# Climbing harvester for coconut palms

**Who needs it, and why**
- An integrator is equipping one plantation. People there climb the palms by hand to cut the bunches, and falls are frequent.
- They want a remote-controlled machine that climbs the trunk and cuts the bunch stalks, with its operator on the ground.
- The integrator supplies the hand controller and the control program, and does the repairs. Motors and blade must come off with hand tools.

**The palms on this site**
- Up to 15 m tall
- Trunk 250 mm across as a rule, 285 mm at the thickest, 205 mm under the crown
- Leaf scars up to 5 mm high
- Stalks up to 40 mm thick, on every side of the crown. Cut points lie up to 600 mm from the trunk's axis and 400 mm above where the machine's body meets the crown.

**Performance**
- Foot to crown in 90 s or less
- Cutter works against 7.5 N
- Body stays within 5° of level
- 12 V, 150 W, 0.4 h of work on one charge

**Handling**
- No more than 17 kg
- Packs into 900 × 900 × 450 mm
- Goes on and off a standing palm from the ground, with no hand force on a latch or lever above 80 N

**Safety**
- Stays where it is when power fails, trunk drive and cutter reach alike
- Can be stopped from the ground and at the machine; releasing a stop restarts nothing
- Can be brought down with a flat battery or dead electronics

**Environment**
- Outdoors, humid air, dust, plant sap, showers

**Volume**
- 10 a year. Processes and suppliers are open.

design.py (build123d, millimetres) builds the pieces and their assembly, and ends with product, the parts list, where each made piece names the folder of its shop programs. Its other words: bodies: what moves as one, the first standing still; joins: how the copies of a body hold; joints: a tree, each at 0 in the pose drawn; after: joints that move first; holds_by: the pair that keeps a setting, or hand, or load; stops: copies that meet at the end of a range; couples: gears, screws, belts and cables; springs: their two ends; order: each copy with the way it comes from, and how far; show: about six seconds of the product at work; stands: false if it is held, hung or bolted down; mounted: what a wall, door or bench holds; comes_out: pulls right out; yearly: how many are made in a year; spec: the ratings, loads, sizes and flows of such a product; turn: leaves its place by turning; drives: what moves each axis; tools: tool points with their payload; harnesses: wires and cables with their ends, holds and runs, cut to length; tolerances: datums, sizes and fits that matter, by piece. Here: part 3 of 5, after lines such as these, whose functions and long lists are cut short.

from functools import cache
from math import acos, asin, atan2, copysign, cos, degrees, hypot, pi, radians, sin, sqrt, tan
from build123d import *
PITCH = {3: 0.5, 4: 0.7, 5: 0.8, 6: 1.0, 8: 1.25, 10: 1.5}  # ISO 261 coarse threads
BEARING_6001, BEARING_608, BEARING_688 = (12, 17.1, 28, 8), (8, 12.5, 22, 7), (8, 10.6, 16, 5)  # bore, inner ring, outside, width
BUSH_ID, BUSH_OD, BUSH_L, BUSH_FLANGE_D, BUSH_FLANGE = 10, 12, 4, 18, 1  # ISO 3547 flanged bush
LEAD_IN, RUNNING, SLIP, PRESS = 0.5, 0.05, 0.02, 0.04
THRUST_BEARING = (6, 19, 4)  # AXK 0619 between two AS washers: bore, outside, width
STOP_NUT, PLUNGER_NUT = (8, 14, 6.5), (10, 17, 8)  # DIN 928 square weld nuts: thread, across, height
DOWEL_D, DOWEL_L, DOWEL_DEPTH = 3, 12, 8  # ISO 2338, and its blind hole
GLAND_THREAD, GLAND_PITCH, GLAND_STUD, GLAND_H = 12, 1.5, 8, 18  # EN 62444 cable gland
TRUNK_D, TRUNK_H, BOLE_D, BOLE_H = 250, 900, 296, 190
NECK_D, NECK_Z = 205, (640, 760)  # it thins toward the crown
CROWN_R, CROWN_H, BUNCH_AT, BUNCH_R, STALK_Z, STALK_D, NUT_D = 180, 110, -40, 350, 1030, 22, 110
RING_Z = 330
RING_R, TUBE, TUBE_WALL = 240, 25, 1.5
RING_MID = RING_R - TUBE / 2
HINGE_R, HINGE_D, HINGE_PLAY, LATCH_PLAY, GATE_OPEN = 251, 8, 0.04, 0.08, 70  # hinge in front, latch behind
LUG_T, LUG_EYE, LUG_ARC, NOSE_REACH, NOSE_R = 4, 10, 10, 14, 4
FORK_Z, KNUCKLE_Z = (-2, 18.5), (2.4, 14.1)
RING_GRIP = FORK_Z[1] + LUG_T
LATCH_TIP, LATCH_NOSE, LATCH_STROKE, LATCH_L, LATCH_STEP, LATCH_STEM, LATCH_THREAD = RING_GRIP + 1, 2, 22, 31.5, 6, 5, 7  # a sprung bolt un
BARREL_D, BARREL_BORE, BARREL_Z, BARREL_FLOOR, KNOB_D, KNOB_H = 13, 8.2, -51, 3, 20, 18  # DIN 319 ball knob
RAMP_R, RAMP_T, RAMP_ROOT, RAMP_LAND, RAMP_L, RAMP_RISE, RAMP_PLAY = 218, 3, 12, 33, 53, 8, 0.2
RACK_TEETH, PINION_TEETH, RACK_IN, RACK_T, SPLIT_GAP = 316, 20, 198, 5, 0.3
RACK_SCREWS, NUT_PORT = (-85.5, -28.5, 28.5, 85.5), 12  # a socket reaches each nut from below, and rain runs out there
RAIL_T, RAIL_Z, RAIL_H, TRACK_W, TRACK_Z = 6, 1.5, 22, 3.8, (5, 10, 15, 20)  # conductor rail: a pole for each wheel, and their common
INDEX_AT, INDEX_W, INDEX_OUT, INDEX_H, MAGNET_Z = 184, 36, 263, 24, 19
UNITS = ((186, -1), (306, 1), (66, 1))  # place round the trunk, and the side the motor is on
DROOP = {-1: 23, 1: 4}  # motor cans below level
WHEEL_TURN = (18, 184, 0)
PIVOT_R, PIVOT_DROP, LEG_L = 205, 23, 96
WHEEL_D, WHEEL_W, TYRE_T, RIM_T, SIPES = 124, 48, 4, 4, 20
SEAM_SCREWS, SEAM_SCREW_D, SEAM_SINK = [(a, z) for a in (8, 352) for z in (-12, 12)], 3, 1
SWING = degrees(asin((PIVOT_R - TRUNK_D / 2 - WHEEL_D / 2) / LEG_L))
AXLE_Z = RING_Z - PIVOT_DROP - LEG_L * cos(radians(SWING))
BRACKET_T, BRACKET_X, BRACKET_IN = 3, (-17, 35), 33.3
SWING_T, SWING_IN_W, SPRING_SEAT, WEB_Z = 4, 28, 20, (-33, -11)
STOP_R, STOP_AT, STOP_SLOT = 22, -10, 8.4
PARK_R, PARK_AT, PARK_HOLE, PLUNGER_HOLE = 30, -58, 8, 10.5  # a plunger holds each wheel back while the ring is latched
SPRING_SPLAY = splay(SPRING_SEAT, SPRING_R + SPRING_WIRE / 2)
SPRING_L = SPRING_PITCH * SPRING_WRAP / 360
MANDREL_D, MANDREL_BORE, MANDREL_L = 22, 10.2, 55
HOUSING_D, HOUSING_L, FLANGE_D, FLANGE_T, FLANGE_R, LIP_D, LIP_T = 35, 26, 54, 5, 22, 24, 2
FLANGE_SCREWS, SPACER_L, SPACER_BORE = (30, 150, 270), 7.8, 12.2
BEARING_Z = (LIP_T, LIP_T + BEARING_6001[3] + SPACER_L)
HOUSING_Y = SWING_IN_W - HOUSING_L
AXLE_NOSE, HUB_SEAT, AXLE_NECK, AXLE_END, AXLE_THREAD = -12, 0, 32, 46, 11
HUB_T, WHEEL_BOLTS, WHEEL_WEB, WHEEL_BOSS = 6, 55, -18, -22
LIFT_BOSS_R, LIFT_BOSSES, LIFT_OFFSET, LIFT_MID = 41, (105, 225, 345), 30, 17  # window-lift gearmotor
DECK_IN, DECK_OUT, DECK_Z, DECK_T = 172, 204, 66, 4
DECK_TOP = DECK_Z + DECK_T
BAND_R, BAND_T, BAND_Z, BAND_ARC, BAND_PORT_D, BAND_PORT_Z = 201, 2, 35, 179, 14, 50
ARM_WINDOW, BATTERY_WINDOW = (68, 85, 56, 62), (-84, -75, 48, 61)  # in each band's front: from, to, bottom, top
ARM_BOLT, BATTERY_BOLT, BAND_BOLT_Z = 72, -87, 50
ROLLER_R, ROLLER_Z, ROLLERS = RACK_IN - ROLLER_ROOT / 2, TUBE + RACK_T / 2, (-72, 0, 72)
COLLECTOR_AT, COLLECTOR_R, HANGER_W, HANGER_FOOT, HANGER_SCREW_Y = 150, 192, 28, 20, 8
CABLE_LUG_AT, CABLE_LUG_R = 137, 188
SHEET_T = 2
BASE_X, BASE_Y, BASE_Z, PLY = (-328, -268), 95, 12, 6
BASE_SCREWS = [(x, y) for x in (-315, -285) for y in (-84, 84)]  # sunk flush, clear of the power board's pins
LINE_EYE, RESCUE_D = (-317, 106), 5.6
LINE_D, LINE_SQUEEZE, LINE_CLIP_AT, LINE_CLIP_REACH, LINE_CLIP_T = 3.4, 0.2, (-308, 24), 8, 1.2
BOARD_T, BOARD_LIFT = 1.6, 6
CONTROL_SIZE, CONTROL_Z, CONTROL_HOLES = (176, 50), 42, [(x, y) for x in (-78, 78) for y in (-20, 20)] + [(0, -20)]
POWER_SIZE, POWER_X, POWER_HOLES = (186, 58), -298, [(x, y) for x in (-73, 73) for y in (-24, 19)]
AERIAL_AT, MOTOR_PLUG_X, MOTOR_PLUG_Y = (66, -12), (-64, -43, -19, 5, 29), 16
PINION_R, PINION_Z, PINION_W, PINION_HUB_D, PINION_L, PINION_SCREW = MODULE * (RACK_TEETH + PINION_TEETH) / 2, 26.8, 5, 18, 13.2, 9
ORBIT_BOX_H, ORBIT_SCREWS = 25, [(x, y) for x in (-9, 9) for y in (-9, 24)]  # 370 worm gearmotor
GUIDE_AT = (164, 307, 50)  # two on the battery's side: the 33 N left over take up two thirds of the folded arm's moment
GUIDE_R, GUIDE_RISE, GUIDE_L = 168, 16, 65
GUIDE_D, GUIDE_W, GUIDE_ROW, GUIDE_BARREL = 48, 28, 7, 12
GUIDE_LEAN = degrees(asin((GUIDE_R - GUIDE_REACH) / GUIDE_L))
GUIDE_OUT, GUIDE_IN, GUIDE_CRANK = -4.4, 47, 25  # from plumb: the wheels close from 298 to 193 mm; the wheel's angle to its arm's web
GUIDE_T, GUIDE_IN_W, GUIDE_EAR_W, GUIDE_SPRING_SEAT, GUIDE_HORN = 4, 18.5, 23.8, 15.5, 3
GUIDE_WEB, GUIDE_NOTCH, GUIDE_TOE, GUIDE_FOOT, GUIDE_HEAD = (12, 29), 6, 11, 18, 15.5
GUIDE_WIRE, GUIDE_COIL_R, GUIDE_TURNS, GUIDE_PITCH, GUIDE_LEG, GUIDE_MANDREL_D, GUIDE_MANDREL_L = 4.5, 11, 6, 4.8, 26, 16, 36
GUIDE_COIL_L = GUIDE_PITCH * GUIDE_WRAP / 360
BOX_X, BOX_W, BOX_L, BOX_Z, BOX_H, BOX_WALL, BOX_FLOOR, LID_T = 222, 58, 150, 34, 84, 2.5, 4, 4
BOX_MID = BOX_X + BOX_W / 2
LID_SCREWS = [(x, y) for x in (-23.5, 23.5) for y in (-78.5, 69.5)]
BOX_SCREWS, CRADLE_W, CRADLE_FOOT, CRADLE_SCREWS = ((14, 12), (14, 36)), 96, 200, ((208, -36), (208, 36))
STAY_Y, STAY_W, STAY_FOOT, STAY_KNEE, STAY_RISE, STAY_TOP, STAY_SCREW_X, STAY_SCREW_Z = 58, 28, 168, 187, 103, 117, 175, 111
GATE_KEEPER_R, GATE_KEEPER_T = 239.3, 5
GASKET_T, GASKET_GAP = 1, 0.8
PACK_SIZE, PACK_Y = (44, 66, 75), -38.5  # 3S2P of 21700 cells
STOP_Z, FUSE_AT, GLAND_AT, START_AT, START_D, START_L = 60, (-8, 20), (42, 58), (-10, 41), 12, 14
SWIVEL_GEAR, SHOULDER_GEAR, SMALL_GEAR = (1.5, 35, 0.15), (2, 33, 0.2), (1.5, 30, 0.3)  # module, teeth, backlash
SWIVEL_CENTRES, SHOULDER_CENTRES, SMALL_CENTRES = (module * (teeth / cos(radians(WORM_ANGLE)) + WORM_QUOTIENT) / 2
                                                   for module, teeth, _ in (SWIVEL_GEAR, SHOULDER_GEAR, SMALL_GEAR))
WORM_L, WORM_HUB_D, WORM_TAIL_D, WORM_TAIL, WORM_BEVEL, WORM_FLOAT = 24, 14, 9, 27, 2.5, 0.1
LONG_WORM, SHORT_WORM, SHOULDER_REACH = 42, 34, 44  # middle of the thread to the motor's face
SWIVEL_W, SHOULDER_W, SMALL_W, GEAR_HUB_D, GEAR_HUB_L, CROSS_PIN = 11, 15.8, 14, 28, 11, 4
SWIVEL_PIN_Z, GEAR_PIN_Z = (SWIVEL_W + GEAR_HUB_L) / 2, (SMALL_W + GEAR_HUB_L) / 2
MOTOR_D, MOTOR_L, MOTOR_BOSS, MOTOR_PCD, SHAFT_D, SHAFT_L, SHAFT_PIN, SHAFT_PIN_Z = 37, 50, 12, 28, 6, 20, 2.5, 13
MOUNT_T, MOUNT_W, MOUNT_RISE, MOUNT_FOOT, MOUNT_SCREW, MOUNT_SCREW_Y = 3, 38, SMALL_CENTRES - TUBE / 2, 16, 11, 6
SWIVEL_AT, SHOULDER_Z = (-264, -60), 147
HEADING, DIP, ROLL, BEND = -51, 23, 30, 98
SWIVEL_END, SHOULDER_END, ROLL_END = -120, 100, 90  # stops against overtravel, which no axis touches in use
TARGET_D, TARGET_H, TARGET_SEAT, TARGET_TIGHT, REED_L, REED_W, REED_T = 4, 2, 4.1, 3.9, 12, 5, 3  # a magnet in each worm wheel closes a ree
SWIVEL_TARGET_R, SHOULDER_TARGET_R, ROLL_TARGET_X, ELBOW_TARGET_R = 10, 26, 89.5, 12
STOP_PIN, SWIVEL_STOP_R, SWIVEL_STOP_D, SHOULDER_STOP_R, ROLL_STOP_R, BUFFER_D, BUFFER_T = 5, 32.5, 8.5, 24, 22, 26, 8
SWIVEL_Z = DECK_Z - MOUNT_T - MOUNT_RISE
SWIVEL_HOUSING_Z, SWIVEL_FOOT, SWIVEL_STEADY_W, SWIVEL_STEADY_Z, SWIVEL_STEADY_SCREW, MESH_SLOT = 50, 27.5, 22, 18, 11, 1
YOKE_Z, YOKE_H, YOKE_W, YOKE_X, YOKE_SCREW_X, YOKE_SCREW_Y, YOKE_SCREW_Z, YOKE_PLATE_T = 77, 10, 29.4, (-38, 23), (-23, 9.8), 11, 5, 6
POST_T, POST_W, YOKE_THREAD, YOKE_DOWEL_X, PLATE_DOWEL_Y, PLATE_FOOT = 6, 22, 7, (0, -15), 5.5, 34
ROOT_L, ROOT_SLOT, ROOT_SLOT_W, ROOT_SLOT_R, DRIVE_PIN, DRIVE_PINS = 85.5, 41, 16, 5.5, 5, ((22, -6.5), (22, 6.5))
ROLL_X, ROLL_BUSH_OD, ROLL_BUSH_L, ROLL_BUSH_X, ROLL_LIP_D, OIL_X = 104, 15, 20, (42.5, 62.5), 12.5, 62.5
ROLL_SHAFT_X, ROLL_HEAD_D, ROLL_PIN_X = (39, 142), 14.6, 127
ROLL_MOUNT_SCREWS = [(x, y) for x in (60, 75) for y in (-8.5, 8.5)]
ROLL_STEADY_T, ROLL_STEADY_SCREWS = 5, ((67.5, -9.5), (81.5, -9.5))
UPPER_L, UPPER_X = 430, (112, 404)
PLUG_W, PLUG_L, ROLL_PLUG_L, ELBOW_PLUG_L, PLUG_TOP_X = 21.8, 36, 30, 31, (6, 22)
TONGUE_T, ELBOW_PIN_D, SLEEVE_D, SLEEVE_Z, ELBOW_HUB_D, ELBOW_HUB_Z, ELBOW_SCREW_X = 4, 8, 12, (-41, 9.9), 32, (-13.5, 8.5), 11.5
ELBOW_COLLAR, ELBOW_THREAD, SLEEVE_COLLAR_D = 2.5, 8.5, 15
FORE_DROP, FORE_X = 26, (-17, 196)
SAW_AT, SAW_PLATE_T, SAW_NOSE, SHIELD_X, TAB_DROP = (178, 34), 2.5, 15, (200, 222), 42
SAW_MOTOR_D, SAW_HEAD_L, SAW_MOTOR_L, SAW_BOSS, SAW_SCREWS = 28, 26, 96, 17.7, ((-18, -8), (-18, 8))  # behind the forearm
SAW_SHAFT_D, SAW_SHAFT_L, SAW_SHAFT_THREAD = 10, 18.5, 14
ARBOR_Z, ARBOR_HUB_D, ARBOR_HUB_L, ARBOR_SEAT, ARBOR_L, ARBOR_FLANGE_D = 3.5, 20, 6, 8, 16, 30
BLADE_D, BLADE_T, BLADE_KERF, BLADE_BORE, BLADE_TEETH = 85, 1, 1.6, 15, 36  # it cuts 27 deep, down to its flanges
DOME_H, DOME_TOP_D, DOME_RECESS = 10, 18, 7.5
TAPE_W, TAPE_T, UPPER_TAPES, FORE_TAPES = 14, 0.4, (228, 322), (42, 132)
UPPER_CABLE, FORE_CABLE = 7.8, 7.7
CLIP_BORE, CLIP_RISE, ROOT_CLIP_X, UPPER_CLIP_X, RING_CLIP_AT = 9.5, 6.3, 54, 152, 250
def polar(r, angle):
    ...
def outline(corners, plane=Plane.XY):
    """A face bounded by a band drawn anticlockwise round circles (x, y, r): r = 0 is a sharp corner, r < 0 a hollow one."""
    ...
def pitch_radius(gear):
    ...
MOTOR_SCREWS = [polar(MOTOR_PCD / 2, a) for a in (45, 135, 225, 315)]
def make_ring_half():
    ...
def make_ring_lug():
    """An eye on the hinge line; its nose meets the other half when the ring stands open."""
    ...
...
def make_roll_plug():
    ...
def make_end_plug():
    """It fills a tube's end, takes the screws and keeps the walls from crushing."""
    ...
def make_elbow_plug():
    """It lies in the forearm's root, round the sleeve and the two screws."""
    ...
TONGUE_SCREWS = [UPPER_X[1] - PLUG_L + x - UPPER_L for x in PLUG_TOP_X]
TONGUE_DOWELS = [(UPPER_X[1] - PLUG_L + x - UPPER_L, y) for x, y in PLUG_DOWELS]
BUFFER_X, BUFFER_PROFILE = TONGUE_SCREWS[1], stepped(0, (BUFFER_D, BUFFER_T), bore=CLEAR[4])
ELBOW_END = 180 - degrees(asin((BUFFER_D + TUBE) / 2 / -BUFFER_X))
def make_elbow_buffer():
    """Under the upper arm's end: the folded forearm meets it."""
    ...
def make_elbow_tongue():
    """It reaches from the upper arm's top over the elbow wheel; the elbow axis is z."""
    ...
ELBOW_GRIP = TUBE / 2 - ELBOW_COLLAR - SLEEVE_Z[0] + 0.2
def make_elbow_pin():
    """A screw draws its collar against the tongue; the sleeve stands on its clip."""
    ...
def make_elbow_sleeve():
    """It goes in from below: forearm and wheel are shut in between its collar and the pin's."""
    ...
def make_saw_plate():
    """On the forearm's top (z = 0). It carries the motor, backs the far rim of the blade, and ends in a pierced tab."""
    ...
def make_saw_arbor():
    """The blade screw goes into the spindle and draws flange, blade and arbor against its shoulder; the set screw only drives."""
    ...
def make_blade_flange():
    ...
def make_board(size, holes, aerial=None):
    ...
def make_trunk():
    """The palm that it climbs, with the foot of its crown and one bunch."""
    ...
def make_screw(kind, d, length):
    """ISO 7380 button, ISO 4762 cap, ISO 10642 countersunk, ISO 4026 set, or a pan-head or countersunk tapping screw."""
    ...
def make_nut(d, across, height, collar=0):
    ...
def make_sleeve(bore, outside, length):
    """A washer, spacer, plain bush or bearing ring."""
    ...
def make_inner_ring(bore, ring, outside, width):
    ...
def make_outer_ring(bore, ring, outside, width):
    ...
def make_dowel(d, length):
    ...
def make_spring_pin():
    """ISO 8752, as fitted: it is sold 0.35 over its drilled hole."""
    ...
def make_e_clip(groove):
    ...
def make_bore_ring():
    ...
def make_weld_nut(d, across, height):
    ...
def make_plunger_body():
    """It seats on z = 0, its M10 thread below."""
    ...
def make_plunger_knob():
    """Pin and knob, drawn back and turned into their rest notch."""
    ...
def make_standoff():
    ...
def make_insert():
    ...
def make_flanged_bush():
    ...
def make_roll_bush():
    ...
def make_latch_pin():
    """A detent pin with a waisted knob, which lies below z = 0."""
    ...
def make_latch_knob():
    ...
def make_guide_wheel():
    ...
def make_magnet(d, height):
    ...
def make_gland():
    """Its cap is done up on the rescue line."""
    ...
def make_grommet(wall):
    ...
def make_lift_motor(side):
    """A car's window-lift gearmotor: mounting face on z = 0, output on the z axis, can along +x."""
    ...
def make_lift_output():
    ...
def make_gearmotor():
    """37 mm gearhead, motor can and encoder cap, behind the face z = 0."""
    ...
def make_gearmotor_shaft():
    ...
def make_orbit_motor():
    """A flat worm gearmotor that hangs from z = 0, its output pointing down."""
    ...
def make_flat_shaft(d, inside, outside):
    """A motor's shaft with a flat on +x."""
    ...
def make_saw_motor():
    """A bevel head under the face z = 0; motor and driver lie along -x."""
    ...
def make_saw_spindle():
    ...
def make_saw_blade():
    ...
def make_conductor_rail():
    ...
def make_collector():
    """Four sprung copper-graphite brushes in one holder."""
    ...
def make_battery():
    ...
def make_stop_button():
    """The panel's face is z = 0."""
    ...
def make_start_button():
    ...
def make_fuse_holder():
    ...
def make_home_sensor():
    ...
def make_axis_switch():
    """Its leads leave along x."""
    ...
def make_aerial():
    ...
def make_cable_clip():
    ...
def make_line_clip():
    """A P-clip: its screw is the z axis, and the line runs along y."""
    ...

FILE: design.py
def make_tape_band(cable):
    """Turns of tape round an arm tube and the cable of that diameter under it."""
    def loop(t):
        half = TUBE / 2
        return outline([(half, half, t), (-half, half, t), (-half, -half, t), (0, -half - cable / 2, cable / 2 + t), (half, -half, t)], Plane.YZ)

    with BuildPart() as p:
        extrude(loop(TAPE_T), TAPE_W / 2, both=True)
        extrude(loop(0), TAPE_W / 2, both=True, mode=Mode.SUBTRACT)
    return p.part


# ---- Places
def at(frame, origin=(0, 0, 0), z=(0, 0, 1), x=None):
    """A place in a frame, with its z axis (and its x axis) along these directions."""
    return frame * Location(Plane(origin, x_dir=x, z_dir=z))


def spot(frame, *xyz):
    return list((frame * Pos(*xyz)).position if xyz else frame.position)


def way(frame, *xyz):
    return list((frame * Pos(*xyz)).position - frame.position)


def meshed(worm, wheel, gear):
    """The worm's place, turned until its groove meets the nearest tooth of the wheel."""
    module, teeth, _ = gear
    toward = (wheel.inverse() * worm).position
    tooth = round(degrees(atan2(toward.Y, toward.X)) * teeth / 360) * 360 / teeth
    p = (worm.inverse() * wheel * Pos(*polar(pitch_radius(gear), tooth))).position
    return worm * Rot(0, 0, degrees(atan2(p.Y, p.X)) - 360 * p.Z / (pi * module))


X, Y, Z, MX, MY, MZ = (1, 0, 0), (0, 1, 0), (0, 0, 1), (-1, 0, 0), (0, -1, 0), (0, 0, -1)
RING = Pos(0, 0, RING_Z)
HALVES = [RING * Rot(0, 0, 180), RING]  # left, right
DECK = RING * Pos(0, 0, DECK_TOP)
BOX = RING * Pos(BOX_MID, 0, BOX_Z)
PIVOTS = [RING * Rot(0, 0, a) * Pos(PIVOT_R, 0, -PIVOT_DROP) for a, _ in UNITS]
SWINGS = [pivot * Rot(0, SWING, 0) for pivot in PIVOTS]
STOPS, PARKS = ([at(pivot, (x, side * (BRACKET_IN + BRACKET_T), z), (0, side, 0), X) for pivot, (_, side) in zip(PIVOTS, UNITS)]
                for x, z in (polar(STOP_R, STOP_AT), polar(PARK_R, PARK_AT)))
COILS = [at(swing * Rot(0, SPRING_SPLAY, 0), (0, side * SPRING_L / 2, 0), (0, -side, 0), MX) for swing, (_, side) in zip(SWINGS, UNITS)]
AXLES = [at(swing, (0, 0, -LEG_L), (0, side, 0), X) for swing, (_, side) in zip(SWINGS, UNITS)]
HOUSINGS = [axle * Pos(0, 0, HOUSING_Y) * Rot(0, 0, 90 + 90 * side) for axle, (_, side) in zip(AXLES, UNITS)]
LIFTS = [axle * Pos(0, 0, SWING_IN_W + SWING_T) * Rot(0, 0, side * (DROOP[side] - SWING)) for axle, (_, side) in zip(AXLES, UNITS)]
WHEELS = [axle * Rot(0, 0, turn) for axle, turn in zip(AXLES, WHEEL_TURN)]
GUIDES = [DECK * Rot(0, 0, a) * Pos(GUIDE_R, 0, GUIDE_RISE) for a in GUIDE_AT]
GUIDE_ARMS = [guide * Rot(0, 90 - GUIDE_CRANK + GUIDE_LEAN, 0) for guide in GUIDES]
GUIDE_COILS = [at(guide, (0, GUIDE_COIL_L / 2, 0), MY, X) for guide in GUIDES]
GUIDE_AXLES = [at(guide * Rot(0, GUIDE_LEAN, 0), (0, 0, -GUIDE_L), Y, X) for guide in GUIDES]
LATCH = RING * Pos(0, HINGE_R, 0)
ROLLER_PLACES = [half * Pos(*polar(ROLLER_R, a), ROLLER_Z) for half in HALVES for a in ROLLERS]
COLLECTOR = RING * Rot(0, 0, COLLECTOR_AT)
INDEX = RING * Rot(0, 0, INDEX_AT)
HOME = RING * Pos(BASE_X[1], polar(INDEX_OUT, INDEX_AT)[1], BASE_Z + PLY)
PINION = RING * Pos(-PINION_R, 0, PINION_Z) * Rot(0, 0, 180)
CONTROL = at(RING, (BASE_X[0] - BOARD_LIFT, 0, CONTROL_Z), MX, MY)
POWER = at(RING, (POWER_X, 0, BASE_Z - BOARD_LIFT), MZ, MY)
BAND_BOLTS = [at(half * Rot(0, 0, a), (BAND_R, 0, BAND_BOLT_Z), X, Z) for half, a in zip(HALVES, (ARM_BOLT, BATTERY_BOLT))]
LINE_CLIP = at(RING, (LINE_CLIP_AT[0], BASE_Y, LINE_CLIP_AT[1]), Y, MX)
SWIVEL_HOUSING = RING * Pos(*SWIVEL_AT, SWIVEL_HOUSING_Z)
YOKE = RING * Pos(*SWIVEL_AT) * Rot(0, 0, HEADING)
ROOT = YOKE * Pos(0, 0, SHOULDER_Z) * Rot(0, DIP, 0)
UPPER = ROOT * Rot(ROLL, 0, 0)
ELBOW = UPPER * Pos(UPPER_L, 0, 0)
FORE = ELBOW * Rot(0, 0, BEND) * Pos(0, 0, -FORE_DROP)
SAW = FORE * Pos(*SAW_AT, TUBE / 2)
BLADE = SAW * Pos(0, 0, ARBOR_Z + ARBOR_SEAT)

# The worm stages, in the order swivel, shoulder, roll, elbow
STAGES = ("swivel", "shoulder", "roll", "elbow")
GEARING = (SWIVEL_GEAR, SHOULDER_GEAR, SMALL_GEAR, SMALL_GEAR)
TEETH = [teeth for _, teeth, _ in GEARING]
PLATES = (MOUNT_T, YOKE_PLATE_T, MOUNT_T, MOUNT_T)
REACHES = (LONG_WORM, SHOULDER_REACH, SHORT_WORM, LONG_WORM)
GEARS = [YOKE * Pos(0, 0, SWIVEL_Z), at(ROOT, z=MY, x=X), at(UPPER, (ROLL_X, 0, 0), X, MZ) * Rot(0, 0, ROLL_CLOCK), ELBOW * Rot(0, 0, BEND)]
WORM_AXES = [at(RING, (SWIVEL_AT[0] - SWIVEL_CENTRES, SWIVEL_AT[1], SWIVEL_Z), MY, Z), at(YOKE, (0, 0, SHOULDER_Z - SHOULDER_CENTRES), X, Y),
             at(ROOT, (ROLL_X, 0, -SMALL_CENTRES), Y, Z), at(ELBOW, (0, -SMALL_CENTRES, 0), X, Y)]
MOTORS = [axis * Pos(0, 0, -reach) for axis, reach in zip(WORM_AXES, REACHES)]
WORMS = [meshed(*stage) for stage in zip(WORM_AXES, GEARS, GEARING)]
SHAFTS = [worm * Pos(0, 0, -reach) for worm, reach in zip(WORMS, REACHES)]
CLIPS = [at(ROOT, (ROOT_CLIP_X, -TUBE / 2, 0), MY, Z), at(UPPER, (UPPER_CLIP_X, -TUBE / 2, 0), MY, MZ), at(RING * Rot(0, 0, RING_CLIP_AT), (RING_MID, 0, 0), MZ, Y)]
SWIVEL_SENSOR = RING * Pos(BASE_X[1] - 2, SWIVEL_AT[1] + 5, BASE_Z + PLY)
SWITCHES = [at(YOKE, (0, -YOKE_W / 2, SHOULDER_Z - SHOULDER_TARGET_R), Y, MX), at(ROOT, (ROOT_L - 0.5 - REED_L / 2, -TUBE / 2, 0), MY, MX),
            at(ELBOW, (-ELBOW_TARGET_R, 4, TUBE / 2), MZ, Y)]  # shoulder, roll, elbow


def copies(piece, places):
    return [place * piece for place in places]


if __name__ == "__main__":
    m3x8, m3x10, m3x16, m4x6, m4x8, m4x14, m5x12 = (make_screw("button", *size) for size in ((3, 8), (3, 10), (3, 16), (4, 6), (4, 8), (4, 14), (5, 12)))
    board_spots = [CONTROL * Pos(*h) for h in CONTROL_HOLES] + [POWER * Pos(*h) for h in POWER_HOLES]
    wheel_spots = [w * Pos(x * WHEEL_BOLTS / 2, 0, WHEEL_WEB if x else WHEEL_BOSS) * Rot(180, 0, 0) for w in WHEELS for x in (-1, 1, 0)]
    bearing_spots = [h * Pos(0, 0, z) for h in HOUSINGS + [SWIVEL_HOUSING] for z in BEARING_Z]
    ear, cheek, yoke_mid = BRACKET_IN + BRACKET_T, SWING_IN_W + SWING_T, YOKE_Z + YOKE_H / 2
    guide_ear, guide_cheek = GUIDE_EAR_W + GUIDE_T, GUIDE_IN_W + GUIDE_T
    plate_faces = [at(YOKE, (x + s * YOKE_PLATE_T, 0, YOKE_Z + YOKE_SCREW_Z), (s, 0, 0), Y) for x, s in zip(YOKE_X, (-1, 1))]
    bush_spots = [at(f, (0, s * y, 0), (0, s, 0)) for frames, y in ((PIVOTS, cheek), ([ROOT], TUBE / 2), (GUIDES, guide_cheek)) for f in frames for s in (-1, 1)]
    assembly = Compound(children=[
        Pos(0, 0, 0) * make_trunk(),  # Trunk-1
        *copies(make_ring_half(), HALVES),  # Ring half
        *copies(make_ring_lug(), [h * Pos(0, 0, z + LUG_T / 2) * turn for h in HALVES for turn, levels in ((Rot(0, 0, -90), KNUCKLE_Z), (Rot(180, 0, -90), FORK_Z)) for z in levels]),  # Ring lug
        at(RING, (0, RAMP_R, TUBE / 2), Y, MX) * make_latch_ramp(),  # Latch ramp-1
        *copies(make_rack_half(), [h * Pos(0, 0, TUBE) * Rot(0, 0, -180 / RACK_TEETH) for h in HALVES]),  # Rack half
        *copies(make_screw("countersunk", 4, 12), [h * Pos(*polar(RING_MID, a), TUBE + RACK_T) for h in HALVES for a in RACK_SCREWS]),  # Rack screw
        *copies(make_nut(4, 7, 3.2, 1.8), [at(h, (*polar(RING_MID, a), TUBE - TUBE_WALL), MZ) for h in HALVES for a in RACK_SCREWS]),  # Rack nut
        *copies(make_conductor_rail(), HALVES),  # Slip ring rail
        at(RING, (0, -HINGE_R, RING_GRIP), MZ) * make_pin(*RING_PIN),  # Ring hinge pin-1
        at(DECK, (0, -HINGE_R, DECK_T), MZ) * make_pin(*TURRET_PIN),  # Turret hinge pin-1
        *copies(make_e_clip(6), [at(RING, (0, -HINGE_R, z), MZ, Y) for z in (RING_GRIP - RING_PIN[1], DECK_TOP + DECK_T - TURRET_PIN[1])]),  # Hinge clip
        LATCH * make_latch_barrel(),  # Latch barrel-1
        LATCH * make_latch_bolt(),  # Latch bolt-1
        LATCH * Pos(0, 0, BARREL_Z + BARREL_FLOOR) * make_latch_spring(),  # Latch spring-1
        at(LATCH, (0, 0, BARREL_Z), MZ) * make_latch_knob(),  # Latch knob-1
        at(LATCH, (0, 0, DECK_TOP + DECK_T), MZ) * make_latch_pin(),  # Latch pin-1
        INDEX * make_index_block(),  # Index block-1
        at(INDEX, (INDEX_OUT, 0, MAGNET_Z), MX) * make_magnet(6, 3),  # Index magnet-1
        *copies(make_wheel_bracket(), PIVOTS),  # Wheel bracket
        SWINGS[0] * make_swing_arm(-1),  # Left swing arm-1
        *copies(make_swing_arm(1), SWINGS[1:]),  # Right swing arm
        *copies(make_flanged_bush(), bush_spots),  # Pivot bush
        *copies(make_pin(*SWING_PIN), [at(p, (0, ear, 0), MY) for p in PIVOTS]),  # Swing pin
        *copies(make_e_clip(8), [at(p, (0, ear - SWING_PIN[1], 0), MY, Z) for p in PIVOTS]),  # Swing clip
        *copies(make_spring_mandrel(), [at(p, (0, -MANDREL_L / 2, 0), Y) for p in PIVOTS]),  # Spring mandrel
        COILS[0] * make_torsion_spring(1),  # Right wound torsion spring-1
        *copies(make_torsion_spring(-1), COILS[1:]),  # Left wound torsion spring
        *copies(make_weld_nut(*STOP_NUT), STOPS),  # Stop nut
        *copies(make_screw("button", 8, 16), [s * Pos(0, 0, STOP_NUT[2]) for s in STOPS]),  # Stop screw
        *copies(make_weld_nut(*PLUNGER_NUT), PARKS),  # Plunger nut
        *copies(make_plunger_body(), [s * Pos(0, 0, PLUNGER_NUT[2]) for s in PARKS]),  # Plunger body
        *copies(make_plunger_knob(), [s * Pos(0, 0, PLUNGER_NUT[2]) for s in PARKS]),  # Plunger knob
        *copies(make_housing(WHEEL_FLANGE_Z), HOUSINGS),  # Wheel housing
        *copies(m4x8, [h * Pos(*polar(FLANGE_R, a), HOUSING_L + SWING_T) for h in HOUSINGS for a in FLANGE_SCREWS]),  # Housing screw
        *copies(make_outer_ring(*BEARING_6001), bearing_spots),  # Bearing outer ring
        *copies(make_inner_ring(*BEARING_6001), bearing_spots),  # Bearing inner ring
        *copies(make_bearing_spacer(), [b * Pos(0, 0, BEARING_6001[3]) for b in bearing_spots[::2]]),  # Bearing spacer
        *copies(make_axle(), WHEELS),  # Axle
        *copies(make_e_clip(10), [w * Pos(0, 0, AXLE_GROOVE) for w in WHEELS]),  # Axle clip
        LIFTS[0] * make_lift_motor(-1),  # Left wheel motor-1
        *copies(make_lift_motor(1), LIFTS[1:]),  # Right wheel motor
        WHEELS[0] * Pos(0, 0, cheek) * make_lift_output(),  # Left motor output-1
        *copies(make_lift_output(), [w * Pos(0, 0, cheek) for w in WHEELS[1:]]),  # Right motor output
        *copies(make_hub_bar(), [w * Pos(0, 0, HUB_SEAT - HUB_T) for w in WHEELS]),  # Hub bar
        *copies(make_wheel(), WHEELS),  # Wheel
        *copies(make_tyre(), WHEELS),  # Tyre
        *copies(make_screw("sunk tapping", SEAM_SCREW_D, 10), [at(w * Rot(0, 0, a), (WHEEL_D / 2 - SEAM_SINK, 0, z), X) for w in WHEELS for a, z in SEAM_SCREWS]),  # Tyre screw
        *copies(make_sleeve(6.4, 18, 1.6), wheel_spots),  # Wheel washer
        *copies(make_screw("button", 6, 20), [s * Pos(0, 0, 1.6) for s in wheel_spots]),  # Wheel screw
        *copies(make_guide_ear(), [at(g, (0, s * (GUIDE_EAR_W + GUIDE_T / 2), 0), MY, X) for g in GUIDES for s in (-1, 1)]),  # Guide ear
        *copies(make_guide_cheek(), [at(a, (0, s * (GUIDE_IN_W + GUIDE_T / 2), 0), MY, X) for a in GUIDE_ARMS for s in (-1, 1)]),  # Guide cheek
        *copies(make_guide_web(), [a * Pos(0, 0, -GUIDE_SPRING_SEAT - GUIDE_T) for a in GUIDE_ARMS]),  # Guide web
        *copies(make_guide_spring(), GUIDE_COILS),  # Guide torsion spring
        *copies(make_spring_mandrel(GUIDE_MANDREL_PROFILE), [at(g, (0, -GUIDE_MANDREL_L / 2, 0), Y) for g in GUIDES]),  # Guide mandrel

        *copies(make_pin(*GUIDE_PIN), [at(g, (0, guide_ear, 0), MY) for g in GUIDES]),  # Guide pin
        *copies(make_e_clip(8), [at(g, (0, guide_ear - GUIDE_PIN[1], 0), MY, X) for g in GUIDES]),  # Guide clip
        *copies(make_guide_wheel(), [a * Rot(0, 0, -GUIDE_LEAN) for a in GUIDE_AXLES]),  # Guide wheel
        *copies(make_sleeve(*BEARING_688[:2], GUIDE_W), [a * Pos(0, 0, -GUIDE_W / 2) for a in GUIDE_AXLES]),  # Guide wheel core
        *copies(make_guide_spacer(), [at(a, (0, 0, s * GUIDE_W / 2), (0, 0, s)) for a in GUIDE_AXLES for s in (-1, 1)]),  # Guide spacer
        *copies(make_pin(*GUIDE_AXLE), [a * Pos(0, 0, -guide_cheek) for a in GUIDE_AXLES]),  # Guide axle
        *copies(make_e_clip(6), [a * Pos(0, 0, GUIDE_AXLE[1] - guide_cheek) for a in GUIDE_AXLES]),  # Guide axle clip
        RING * Pos(0, 0, DECK_Z) * make_arm_deck(),  # Arm deck-1
        RING * Pos(0, 0, DECK_Z) * make_battery_deck(),  # Battery deck-1
        HALVES[0] * make_band(ARM_WINDOW, ARM_BOLT, port=True),  # Arm band-1
        HALVES[1] * make_band(BATTERY_WINDOW, BATTERY_BOLT),  # Battery band-1
        *copies(make_screw("button", 6, 10), BAND_BOLTS),  # Band screw
        *copies(make_nut(6, 10, 5.2, 1.8), [at(b, (0, 0, -BAND_T - RUNNING), MZ, X) for b in BAND_BOLTS]),  # Band nut
        *copies(make_grommet(BOX_WALL), [at(COLLECTOR, (BAND_R - BOX_WALL, 0, BAND_PORT_Z), X), at(BOX, (-BOX_W / 2, *GLAND_AT), X), at(COLLECTOR, (COLLECTOR_R - BOX_WALL, 0, BAND_PORT_Z), X)]),  # Grommet
        *copies(make_turret_strap(), [DECK * Pos(0, 0, DECK_T / 2) * Rot(a, 0, 0) for a in (0, 180)]),  # Turret strap
        *copies(m4x8, [DECK * Pos(*s, DECK_T) for s in STRAP_SPOTS]),  # Strap screw
        *copies(make_roller(), ROLLER_PLACES),  # Roller
        *copies(make_outer_ring(*BEARING_608), [r * Pos(0, 0, -BEARING_608[3] / 2) for r in ROLLER_PLACES]),  # Roller outer ring
        *copies(make_inner_ring(*BEARING_608), [r * Pos(0, 0, -BEARING_608[3] / 2) for r in ROLLER_PLACES]),  # Roller inner ring
        *copies(make_bore_ring(), [r * Pos(0, 0, BEARING_608[3] / 2) for r in ROLLER_PLACES]),  # Roller circlip
        *copies(make_roller_post(), [r * Pos(0, 0, BEARING_608[3] / 2) for r in ROLLER_PLACES]),  # Roller post
        *copies(m5x12, [at(r, (0, 0, -BEARING_608[3] / 2), MZ) for r in ROLLER_PLACES]),  # Roller screw
        *copies(m5x12, [r * Pos(0, 0, DECK_TOP - ROLLER_Z) for r in ROLLER_PLACES]),  # Post screw
        COLLECTOR * make_collector_hanger(),  # Collector hanger-1
        *copies(m4x6, [at(RING, (s.X, s.Y, DECK_Z - SHEET_T), MZ) for s in HANGER_SCREWS]),  # Hanger screw
        COLLECTOR * make_collector(),  # Slip ring collector-1
        *copies(m3x8, [at(COLLECTOR, (COLLECTOR_R - SHEET_T, s * 1.25 * HANGER_SCREW_Y, RAIL_Z + RAIL_H / 2), MX) for s in (-1, 1)]),  # Collector screw
        DECK * Pos(*polar(CABLE_LUG_R, CABLE_LUG_AT)) * make_cable_lug(),  # Cable lug-1
        DECK * Pos(*polar(CABLE_LUG_R, CABLE_LUG_AT), SHEET_T) * m4x6,  # Cable lug screw-1
        RING * Pos(-PINION_R, 0, DECK_Z) * make_orbit_motor(),  # Orbit motor-1
        at(PINION, (0, 0, DECK_Z - ORBIT_BOX_H - PINION_Z), MZ, X) * make_flat_shaft(SHAFT_D, 15, 15),  # Orbit motor shaft-1
        *copies(m3x8, [DECK * Pos(x - PINION_R, y) for x, y in ORBIT_SCREWS]),  # Orbit motor screw
        PINION * make_orbit_pinion(),  # Orbit pinion-1
        at(PINION, (SHAFT_D / 2 - 0.5 + 6, 0, PINION_SCREW), X) * make_screw("set", 4, 6),  # Pinion set screw-1
        RING * Pos(BASE_X[0], 0, BASE_Z) * make_base_floor(),  # Base floor-1
        at(RING, (BASE_X[0], 0, BASE_Z), X, Y) * make_base_wall(),  # Base wall-1
        at(RING, (BASE_X[0], PLY - BASE_Y, BASE_Z), MY, X) * make_base_end(),  # Base front-1
        at(RING, (BASE_X[0], BASE_Y, BASE_Z), MY, X) * make_base_end(port=True),  # Base back-1
        *copies(make_screw("countersunk", 4, 60), [at(RING, (*s, BASE_Z), MZ) for s in BASE_SCREWS]),  # Base screw
        LINE_CLIP * make_line_clip(),  # Line clip-1
        LINE_CLIP * Pos(0, 0, 2 * LINE_CLIP_T) * m3x16,  # Line clip screw-1
        at(LINE_CLIP, (0, 0, -PLY), MZ, X) * make_nut(3, 5.5, 2.4, 1.5),  # Line clip nut-1
        DECK * Pos(*LINE_EYE) * make_gland(),  # Line gland-1
        at(RING, (*LINE_EYE, DECK_Z), MZ, X) * make_nut(GLAND_THREAD, 15, 3),  # Gland nut-1
        *copies(make_home_sensor(), [HOME, SWIVEL_SENSOR]),  # Home sensor
        *copies(make_axis_switch(), SWITCHES),  # Axis switch
        *copies(make_magnet(TARGET_D, TARGET_H), [gear * target for gear, target in zip(GEARS, TARGETS)]),  # Axis magnet
        CONTROL * make_board(CONTROL_SIZE, CONTROL_HOLES, AERIAL_AT),  # Control board-1
        CONTROL * Pos(*AERIAL_AT, BOARD_T) * make_aerial(),  # Aerial-1
        POWER * make_board(POWER_SIZE, POWER_HOLES),  # Power board-1
        *copies(make_standoff(), [s * Pos(0, 0, -BOARD_LIFT) for s in board_spots]),  # Board standoff
        *copies(make_screw("button", 3, 5), [s * Pos(0, 0, BOARD_T) for s in board_spots]),  # Board screw
        *copies(make_nut(3, 5.5, 2.4), [at(s, (0, 0, -BOARD_LIFT - PLY), MZ, X) for s in board_spots]),  # Board nut
        RING * make_battery_cradle(),  # Battery cradle-1
        *copies(make_battery_stay(), [RING * Pos(0, y, 0) for y in (-STAY_Y, STAY_Y)]),  # Battery stay
        *copies(m4x6, [DECK * Pos(*s, SHEET_T) for s in (*CRADLE_SCREWS, (STAY_SCREW_X, -STAY_Y), (STAY_SCREW_X, STAY_Y))]),  # Cradle screw
        BOX * make_battery_box(),  # Battery box-1
        RING * Pos(0, 0, BOX_Z - SHEET_T - GATE_KEEPER_T) * make_gate_keeper(),  # Gate keeper-1
        *copies(m3x16, [at(BOX, (*s, -SHEET_T - GATE_KEEPER_T), MZ) for s in BOX_SCREWS]),  # Box screw
        *copies(make_nut(3, 5.5, 2.4, 1.5), [BOX * Pos(*s, BOX_FLOOR) for s in BOX_SCREWS]),  # Box nut
        *copies(make_screw("tapping", 2.9, 9.5), [at(RING, (BOX_X - SHEET_T, y, STAY_SCREW_Z), MX) for y in (-STAY_Y, STAY_Y)]),  # Stay screw
        BOX * Pos(3, PACK_Y, BOX_FLOOR) * make_battery(),  # Battery-1
        at(BOX, (8, BOX_L / 2, STOP_Z), Y) * make_stop_button(),  # Stop button-1
        at(BOX, (8, BOX_L / 2 - BOX_WALL, STOP_Z), MY) * make_sleeve(16, 20, 3),  # Stop button nut-1
        at(BOX, (START_AT[0], BOX_L / 2, START_AT[1]), Y) * make_start_button(),  # Start button-1
        at(BOX, (START_AT[0], BOX_L / 2 - BOX_WALL, START_AT[1]), MY) * make_sleeve(START_D, 15, 2),  # Start button nut-1
        at(BOX, (FUSE_AT[0], BOX_L / 2, FUSE_AT[1]), Y) * make_fuse_holder(),  # Main fuse-1
        at(BOX, (FUSE_AT[0], BOX_L / 2 - BOX_WALL, FUSE_AT[1]), MY) * make_sleeve(15, 19, 3),  # Fuse nut-1
        BOX * Pos(0, 0, BOX_H) * make_lid_gasket(),  # Lid gasket-1
        BOX * Pos(0, 0, BOX_H + GASKET_GAP) * make_battery_lid(),  # Battery lid-1
        *copies(make_insert(), [BOX * Pos(*s, BOX_H) for s in LID_SCREWS]),  # Lid insert
        *copies(m3x8, [BOX * Pos(*s, BOX_H + GASKET_GAP + LID_T - 2) for s in LID_SCREWS]),  # Lid screw
        SWIVEL_HOUSING * make_housing(SWIVEL_FLANGE_Z),  # Swivel housing-1
        *copies(m4x8, [at(RING, (s.X, s.Y, DECK_Z), MZ) for s in SWIVEL_SCREWS]),  # Swivel housing screw
        YOKE * make_swivel_shaft(),  # Swivel shaft-1
        GEARS[0] * make_worm_wheel(SWIVEL_GEAR, SWIVEL_W, 0),  # Swivel worm wheel-1
        GEARS[2] * make_worm_wheel(SMALL_GEAR, SMALL_W, 2),  # Worm wheel-1
        GEARS[1] * make_shoulder_wheel(),  # Shoulder worm wheel-1
        GEARS[3] * make_elbow_wheel(),  # Elbow worm wheel-1
        *copies(make_dowel(CROSS_PIN, 26), [at(f, (x, -13, z), Y) for f, x, z in ((GEARS[0], 0, -SWIVEL_PIN_Z), (UPPER, ROLL_PIN_X, 0))]),  # Cross pin
        *copies(make_dowel(CROSS_PIN, 40), [at(YOKE, (x, -20, yoke_mid), Y) for x in YOKE_DOWEL_X]),  # Yoke dowel
        at(GEARS[2], (0, -ROLL_STOP_R, -GEAR_PIN_Z), Y) * make_dowel(CROSS_PIN, 35),  # Roll stop pin-1
        *copies(make_gearmotor(), MOTORS[::3]),  # Joint motor
        MOTORS[1] * make_gearmotor(),  # Shoulder motor-1
        MOTORS[2] * make_gearmotor(),  # Roll motor-1
        *copies(make_gearmotor_shaft(), SHAFTS[:1] + SHAFTS[2:]),  # Joint motor shaft
        SHAFTS[1] * make_gearmotor_shaft(),  # Shoulder motor shaft-1
        *copies(m3x10, [m * Pos(*s, t) for m, t in zip(MOTORS, PLATES) for s in MOTOR_SCREWS]),  # Joint motor screw
        *copies(make_sleeve(*THRUST_BEARING), [m * Pos(0, 0, t) for m, t in zip(MOTORS, PLATES)]),  # Thrust bearing
        WORMS[0] * make_worm(*SWIVEL_WORM),  # Swivel worm-1
        WORMS[1] * make_worm(*SHOULDER_WORM),  # Shoulder worm-1
        WORMS[2] * make_worm(*ROLL_WORM),  # Short worm-1
        WORMS[3] * make_worm(*ELBOW_WORM),  # Worm-1
        *copies(make_spring_pin(), [at(s, (0, -WORM_HUB_D / 2, SHAFT_PIN_Z), Y, Z) for s in SHAFTS]),  # Worm pin
        *copies(make_motor_bracket(), MOTORS[::3]),  # Motor bracket
        *copies(make_nut(4, 7, 3.2, 1.8), [at(m, (MOUNT_RISE - MOUNT_T, s * MOUNT_SCREW_Y, MOUNT_SCREW), MX, Y) for m in MOTORS[::3] for s in (-1, 1)]),  # Bracket nut
        *copies(make_screw("button", 4, 16), [DECK * Pos(s) for s in SWIVEL_MOUNT_SCREWS]),  # Swivel bracket screw
        WORM_AXES[0] * make_swivel_steady(),  # Swivel steady-1
        DECK * Pos(SWIVEL_STEADY_SPOT) * m4x8,  # Swivel steady screw-1
        *copies(make_flanged_bush(), [at(axis, (0, 0, z), MZ) for axis, z in zip(WORM_AXES, (SWIVEL_STEADY_Z, YOKE_X[1]))]),  # Steady bush
        DECK * Pos(SWIVEL_STOP) * make_screw("cap", 5, 6),  # Swivel stop screw-1
        YOKE * Pos(0, 0, YOKE_Z) * make_yoke_block(),  # Yoke block-1
        at(YOKE, (-SWIVEL_STOP_R, 0, YOKE_Z + YOKE_H), MZ) * make_dowel(STOP_PIN, 16),  # Swivel stop pin-1
        *copies(make_yoke_post(), [at(YOKE, (0, s * (YOKE_W + POST_T) / 2, SHOULDER_Z), MY, X) for s in (-1, 1)]),  # Yoke post
        *copies(m5x12, [at(YOKE, (x, s * SHOULDER_GRIP / 2, yoke_mid), (0, s, 0)) for s in (-1, 1) for x in YOKE_SCREW_X]),  # Yoke screw
        MOTORS[1] * make_shoulder_motor_plate(),  # Shoulder motor plate-1
        WORM_AXES[1] * Pos(0, 0, YOKE_X[1]) * make_worm_steady(),  # Worm steady-1
        *copies(make_screw("button", 4, 12), [face * Pos(s * YOKE_SCREW_Y, 0) for face in plate_faces for s in (-1, 1)]),  # Plate screw
        *copies(make_dowel(DOWEL_D, DOWEL_L), [face * Pos(s * PLATE_DOWEL_Y, 0, -DOWEL_L) for face in plate_faces for s in (-1, 1)]),  # Plate dowel
        at(ROOT, (0, SHOULDER_GRIP / 2, 0), MY) * make_shoulder_pin(),  # Shoulder pin-1
        *copies(make_sleeve(BUSH_ID, 16, 1), [at(ROOT, (0, s * YOKE_W / 2, 0), (0, -s, 0)) for s in (-1, 1)]),  # Shoulder thrust washer
        at(ROOT, (0, -SHOULDER_GRIP / 2, 0), MY) * make_sleeve(8.4, 16, 1.6),  # Shoulder washer-1
        at(ROOT, (0, -SHOULDER_GRIP / 2 - 1.6, 0), MY) * make_nut(8, 13, 6.8, 2.4),  # Shoulder nut-1
        ROOT * make_arm_root(),  # Arm root-1
        *copies(make_dowel(DRIVE_PIN, 24), [at(ROOT, (x, -12, z), Y) for x, z in DRIVE_PINS]),  # Drive pin
        GEARS[1] * Pos(*SHOULDER_STOP, -20) * make_dowel(STOP_PIN, 40),  # Shoulder stop pin-1
        *copies(make_roll_bush(), [at(ROOT, (x, 0, 0), X) for x in ROLL_BUSH_X]),  # Roll bush
        ROOT * Pos(OIL_X, 0, TUBE / 2) * make_sleeve(4.3, 9, 0.8),  # Oil screw washer-1
        ROOT * Pos(OIL_X, 0, TUBE / 2 + 0.8) * make_screw("button", 4, 5),  # Oil screw-1
        at(ROOT, (0, TUBE / 2 + ROLL_STEADY_T, 0), MY, X) * make_roll_steady(),  # Roll steady-1
        *copies(m3x10, [at(ROOT, (x, TUBE / 2 + ROLL_STEADY_T, z), Y) for x, z in ROLL_STEADY_SCREWS]),  # Roll steady screw
        ROOT * make_roll_bracket(),  # Roll bracket-1
        *copies(m3x8, [at(ROOT, (*s, -TUBE / 2 - MOUNT_T), MZ) for s in ROLL_MOUNT_SCREWS]),  # Roll bracket screw
        at(UPPER, z=X, x=MZ) * make_roll_shaft(),  # Roll shaft-1
        UPPER * Pos(UPPER_X[0], 0, 0) * make_roll_plug(),  # Roll plug-1
        UPPER * make_upper_arm(),  # Upper arm-1
        *copies(make_end_plug(), [UPPER * Pos(UPPER_X[1] - PLUG_L, 0, 0), FORE * Pos(FORE_X[1] - PLUG_L, 0, 0)]),  # End plug
        *copies(make_screw("button", 4, 35), [at(MOTORS[3], (MOUNT_RISE + TUBE, y, MOUNT_SCREW), X) for y in (-MOUNT_SCREW_Y, MOUNT_SCREW_Y)]),  # Elbow bracket screw
        ELBOW * Pos(0, 0, TUBE / 2) * make_elbow_tongue(),  # Elbow tongue-1
        *copies(m4x14, [ELBOW * Pos(x, 0, TUBE / 2 + TONGUE_T) for x in TONGUE_SCREWS]),  # Tongue screw
        *copies(make_dowel(DOWEL_D, DOWEL_L), [at(ELBOW, (*s, TUBE / 2 + TONGUE_T), MZ) for s in TONGUE_DOWELS]),  # Tongue dowel
        at(ELBOW, (BUFFER_X, 0, -TUBE / 2), MZ) * make_elbow_buffer(),  # Elbow buffer-1
        at(ELBOW, (BUFFER_X, 0, -TUBE / 2 - BUFFER_T), MZ) * make_screw("button", 4, 20),  # Buffer screw-1
        at(ELBOW, (0, 0, TUBE / 2 - ELBOW_COLLAR), MZ) * make_elbow_pin(),  # Elbow pin-1
        at(ELBOW * Rot(0, 0, BEND), (0, 0, TUBE / 2 - ELBOW_COLLAR - ELBOW_GRIP), MZ, Y) * make_e_clip(6),  # Elbow clip-1
        ELBOW * Pos(0, 0, TUBE / 2 + TONGUE_T) * make_sleeve(5.3, 15, 1.2),  # Elbow washer-1
        ELBOW * Pos(0, 0, TUBE / 2 + TONGUE_T + 1.2) * make_screw("button", 5, 8),  # Elbow screw-1
        ELBOW * make_elbow_sleeve(),  # Elbow sleeve-1
        FORE * make_forearm(),  # Forearm-1
        FORE * Pos(-ELBOW_PLUG_L / 2, 0, 0) * make_elbow_plug(),  # Elbow plug-1
        *copies(make_screw("button", 4, 40), [at(FORE, (x, 0, -TUBE / 2), MZ) for x in (-ELBOW_SCREW_X, ELBOW_SCREW_X)]),  # Forearm screw
        FORE * Pos(0, 0, TUBE / 2) * make_saw_plate(),  # Saw plate-1
        *copies(m4x14, [FORE * Pos(FORE_X[1] - PLUG_L + x, 0, TUBE / 2 + SAW_PLATE_T) for x in PLUG_TOP_X]),  # Saw plate screw
        SAW * make_saw_motor(),  # Saw motor-1
        SAW * make_saw_spindle(),  # Saw motor shaft-1
        *copies(m4x8, [SAW * Pos(*s, SAW_PLATE_T) for s in SAW_SCREWS]),  # Saw motor screw
        SAW * Pos(0, 0, ARBOR_Z) * make_saw_arbor(),  # Saw arbor-1
        at(SAW, (0, SAW_SHAFT_D / 2 - 0.5 + 5, ARBOR_Z + ARBOR_HUB_L / 2), Y) * make_screw("set", 3, 5),  # Arbor set screw-1
        BLADE * make_saw_blade(),  # Saw blade-1
        BLADE * Pos(0, 0, BLADE_T) * make_blade_flange(),  # Blade flange-1
        BLADE * Pos(0, 0, BLADE_T + DOME_H) * make_screw("button", 6, 16),  # Blade screw-1
        *copies(make_screw("cap", 6, 16), [at(m, (*polar(LIFT_BOSS_R, -side * a), -SWING_T), MZ) for m, (_, side) in zip(LIFTS, UNITS) for a in LIFT_BOSSES]),  # Wheel motor screw
        *copies(make_tape_band(UPPER_CABLE), [UPPER * Pos(x, 0, 0) for x in UPPER_TAPES]),  # Upper arm tape
        *copies(make_tape_band(FORE_CABLE), [FORE * Pos(x, 0, 0) for x in FORE_TAPES]),  # Forearm tape
        at(MOTORS[3], (0, 0, -3), MZ) * make_sleeve(MOTOR_D, MOTOR_D + 2 * TAPE_T, TAPE_W),  # Motor tape-1
        *copies(make_cable_clip(), CLIPS),  # Cable clip
    ])


# ---- The product
def each(name, first, last=None):
    """Copies first to last of a piece; with one number."""
    return [f"{name}-{k}" for k in (range(1, first + 1) if last is None else range(first, last + 1))]


def share(name, k, count):
    """The copies of a piece that belong to the k-th of several like units."""
    return each(name, count * (k - 1) + 1, count * k)


def put(names, toward=None, travel=40, frame=RING):
    step = {"put": [names] if isinstance(names, str) else names}
    return {**step, "from": way(frame, *toward), "travel": travel} if toward else step


def tapped(d, spots, z0, z1):
    return [{"male": False, "d": d, "pitch": PITCH[d], "from": [*s, z0], "to": [*s, z1]} for s in spots]


def studded(d, length):
    return [{"male": True, "d": d, "pitch": PITCH[d], "from": [0, 0, 0], "to": [0, 0, -length]}]


def fine_thread(male, d, z0, z1, pitch=1):
    return [{"male": male, "d": d, "pitch": pitch, "from": [0, 0, z0], "to": [0, 0, z1]}]


def hinge(name, on, moves, frame, axis=Z, **more):
    return {"name": name, "type": "hinge", "on": on, "moves": moves, "at": spot(frame), "axis": way(frame, *axis), **more}


def worm_ratio(k):
    """Turns of a stage's worm for one of its wheel."""
    along = Vector(way(GEARS[k], *Z)).cross(WORMS[k].position - GEARS[k].position).dot(Vector(way(WORMS[k], *Z)))
    return -TEETH[k] if along > 0 else TEETH[k]


SWING_ARMS = ["Left swing arm-1", *each("Right swing arm", 2)]
WHEEL_MOTORS = ["Left wheel motor-1", *each("Right wheel motor", 2)]
SPRINGS = ["Right wound torsion spring-1", *each("Left wound torsion spring", 2)]
OUTPUTS = ["Left motor output-1", *each("Right motor output", 2)]
CROWN_SLOPE = atan2(CROWN_R - NECK_D / 2, CROWN_H)
HEAD_IN, HEAD_UP = polar(GUIDE_HEAD, degrees(CROWN_SLOPE))
# The climb ends where the guides' ears come under the crown
CLIMB = round(TRUNK_H + (hypot(GUIDE_R - HEAD_IN, GUIDE_EAR_W) - NECK_D / 2) / tan(CROWN_SLOPE) - HEAD_UP - RING_Z - DECK_TOP - GUIDE_RISE, 1)
UNLATCHED = {"shoulder": 40, "elbow": -80, "turret latch": 40, "ring latch": LATCH_STROKE}  # the arm stands clear of the gates
OPENED = {**UNLATCHED, "ring gate": GATE_OPEN}
WHEELS_AT_NECK, GUIDES_AT_NECK = ({"orbit": -90, "climb": climb} for climb in (CLIMB, NECK_Z[0] - AXLE_Z))
RAISED = {"swivel": {"elbow": -BEND, "shoulder": DIP + 90}, "shoulder": {"elbow": -BEND, "swivel": -25}, "roll": {"elbow": -BEND, "shoulder": 60},
          "elbow": {"shoulder": 40, "roll": 90 - ROLL}}  # where each axis has its whole range, clear of ring and trunk
SHOW_CLIMB = 200
JOINT_MOTORS = [["Joint motor-1", "Joint motor shaft-1"], ["Shoulder motor-1", "Shoulder motor shaft-1"],
                ["Roll motor-1", "Joint motor shaft-2"], ["Joint motor-2", "Joint motor shaft-3"]]
CARRIERS, GUIDE_CARRIERS = ["ring", "ring gate", "ring gate"], ["turret", "turret gate", "turret gate"]
GUIDE_DECKS = ["Arm deck-1", "Battery deck-1", "Battery deck-1"]
GUIDE_PIVOTS = [[*share("Guide ear", k, 2), *[f"Guide {name}-{k}" for name in ("torsion spring", "mandrel", "pin", "clip")]] for k in (1, 2, 3)]
WORM_NAMES = ["Swivel worm-1", "Shoulder worm-1", "Short worm-1", "Worm-1"]

GEAR_NAMES = ["Swivel worm wheel-1", "Shoulder worm wheel-1", "Worm wheel-1", "Elbow worm wheel-1"]
ENDS = (SWIVEL_END, DIP + SHOULDER_END, ROLL_END - ROLL, ELBOW_END - BEND)
SPANS = ([ENDS[0], 60], [DIP - 30, ENDS[1]], [-90 - ROLL, ENDS[2]], [-BEND, ENDS[3]])
END_STOPS = (["Swivel stop pin-1", "Swivel stop screw-1"], ["Shoulder stop pin-1", "Yoke post-1"], ["Roll stop pin-1", "Roll steady-1"], ["Forearm-1", "Elbow buffer-1"])
LINKS = ["turret", "yoke", "arm root", "upper arm", "forearm"]


def bearing_steps(k, frame, side=1):
    """Both bearings are pressed on their shaft by their inner rings, before it goes into its housing."""
    first, second = ([f"Bearing outer ring-{n}", f"Bearing inner ring-{n}"] for n in (2 * k - 1, 2 * k))
    return [put(names, (0, 0, side), 60, frame) for names in (first, f"Bearing spacer-{k}", second)[::side]]


def wheel_unit_steps(k):
    wheel, pivot = WHEELS[k - 1], PIVOTS[k - 1]
    return [
        {"group": f"wheel unit {k}", "steps": [
            put(SWING_ARMS[k - 1]), put(f"Pivot bush-{2 * k - 1}", MY, 20, pivot), put(f"Pivot bush-{2 * k}", Y, 20, pivot),
            {"group": f"hub {k}", "steps": [put(f"Axle-{k}"), *bearing_steps(k, wheel), put(f"Axle clip-{k}", MX, 40, wheel), put(f"Wheel housing-{k}", MZ, 60, wheel)]},
            put(f"@hub {k}", MZ, 90, wheel), put(share("Housing screw", k, 3), Z, 20, wheel),
            put([WHEEL_MOTORS[k - 1], OUTPUTS[k - 1]], Z, 40, wheel), put(share("Wheel motor screw", k, 3), MZ, 90, wheel),
            put(f"Hub bar-{k}", MZ, 40, wheel),
            {"group": f"tyred wheel {k}", "steps": [put(f"Wheel-{k}"), {"put": [f"Tyre-{k}"], "in_place": "wound"},
                                                    *[put(name, (*polar(1, a), 0), 20, wheel) for name, (a, _) in zip(share("Tyre screw", k, 4), SEAM_SCREWS)]]},
            put(f"@tyred wheel {k}", MZ, 70, wheel), put(share("Wheel washer", k, 3), MZ, 30, wheel), put(share("Wheel screw", k, 3), MZ, 40, wheel)]},
        {"group": f"spring {k}", "steps": [put(SPRINGS[k - 1]), put(f"Spring mandrel-{k}", Y, 70, pivot)]},
        put(f"@spring {k}", MZ, 60), {"put": [f"@wheel unit {k}"], "path": [way(pivot, -8, 0, -8), [0, 0, -90]]},
        put(f"Swing pin-{k}", Y, 90, pivot), put(f"Swing clip-{k}", MX, 30, pivot),
        put(f"Stop screw-{k}", Z, 20, STOPS[k - 1]), put([f"Plunger body-{k}", f"Plunger knob-{k}"], Z, 20, PARKS[k - 1])]


def guide_steps(k):
    guide, axle = GUIDES[k - 1], GUIDE_AXLES[k - 1]
    return [
        {"group": f"guide {k}", "steps": [
            put(f"Guide web-{k}"), put(share("Guide cheek", k, 2), Z, 40, GUIDE_ARMS[k - 1]),
            *[put(bush, side, 20, guide) for bush, side in zip(share("Pivot bush", k + 4, 2), (MY, Y))],
            put([f"Guide wheel-{k}", f"Guide wheel core-{k}"], MZ), put(share("Guide spacer", k, 2), MZ),
            put(f"Guide axle-{k}", MZ, 60, axle), put(f"Guide axle clip-{k}", MX, 20, axle)]},
        {"group": f"guide spring {k}", "steps": [put(f"Guide torsion spring-{k}"), put(f"Guide mandrel-{k}", Y, 50, guide)]},
        put(f"@guide spring {k}", MX, 50, guide), put(f"@guide {k}", MX, 60, guide),
        put(f"Guide pin-{k}", Y, 62, guide), put(f"Guide clip-{k}", MX, 20, guide)]


def ring_half_steps(k, units):
    half, lugs = HALVES[k - 1], share("Ring lug", k, 4)
    return [put(f"Ring half-{k}"), *[put(lug, toward, 30, half) for lug, toward in zip(lugs, (MY, MY, Y, Y))],
            *([put("Latch ramp-1", MX, 20), put("Latch barrel-1", MZ)] if k == 2 else []), put([f"Wheel bracket-{u}" for u in units], MZ),
            *[put([f"Stop nut-{u}", f"Plunger nut-{u}"], Z, 20, PARKS[u - 1]) for u in units],
            put(f"Slip ring rail-{k}", Z), put(f"Rack half-{k}", Z), put(share("Rack screw", k, 4), Z), put(share("Rack nut", k, 4), MZ),
            *[step for u in units for step in wheel_unit_steps(u)]]


def roller_steps(k):
    return [{"group": f"roller {k}", "steps": [put(f"Roller-{k}"), put([f"Roller outer ring-{k}", f"Roller inner ring-{k}"], Z),
                                               put(f"Roller circlip-{k}", Z), put(f"Roller post-{k}", Z), put(f"Roller screw-{k}", MZ)]},
            put(f"@roller {k}", MZ, 60), put(f"Post screw-{k}", Z)]


def wheel_group(k):
    """A worm wheel with its magnet."""
    return {"group": f"{STAGES[k - 1]} wheel", "steps": [put(GEAR_NAMES[k - 1]), put(f"Axis magnet-{k}", MZ, 20, GEARS[k - 1] * TARGETS[k - 1])]}


def drive_group(k, bracket):
    """A gearmotor on its bracket, with the worm pinned on."""
    shaft = SHAFTS[k - 1]
    return {"group": f"{STAGES[k - 1]} drive", "steps": [
        put(bracket), put(JOINT_MOTORS[k - 1], MZ, 40, shaft), put(share("Joint motor screw", k, 4), Z, 50, shaft),
        put(f"Thrust bearing-{k}", Z, 50, shaft), put(WORM_NAMES[k - 1], Z, 50, shaft), put(f"Worm pin-{k}", PIN_SIDES[k - 1], 30, shaft)]}
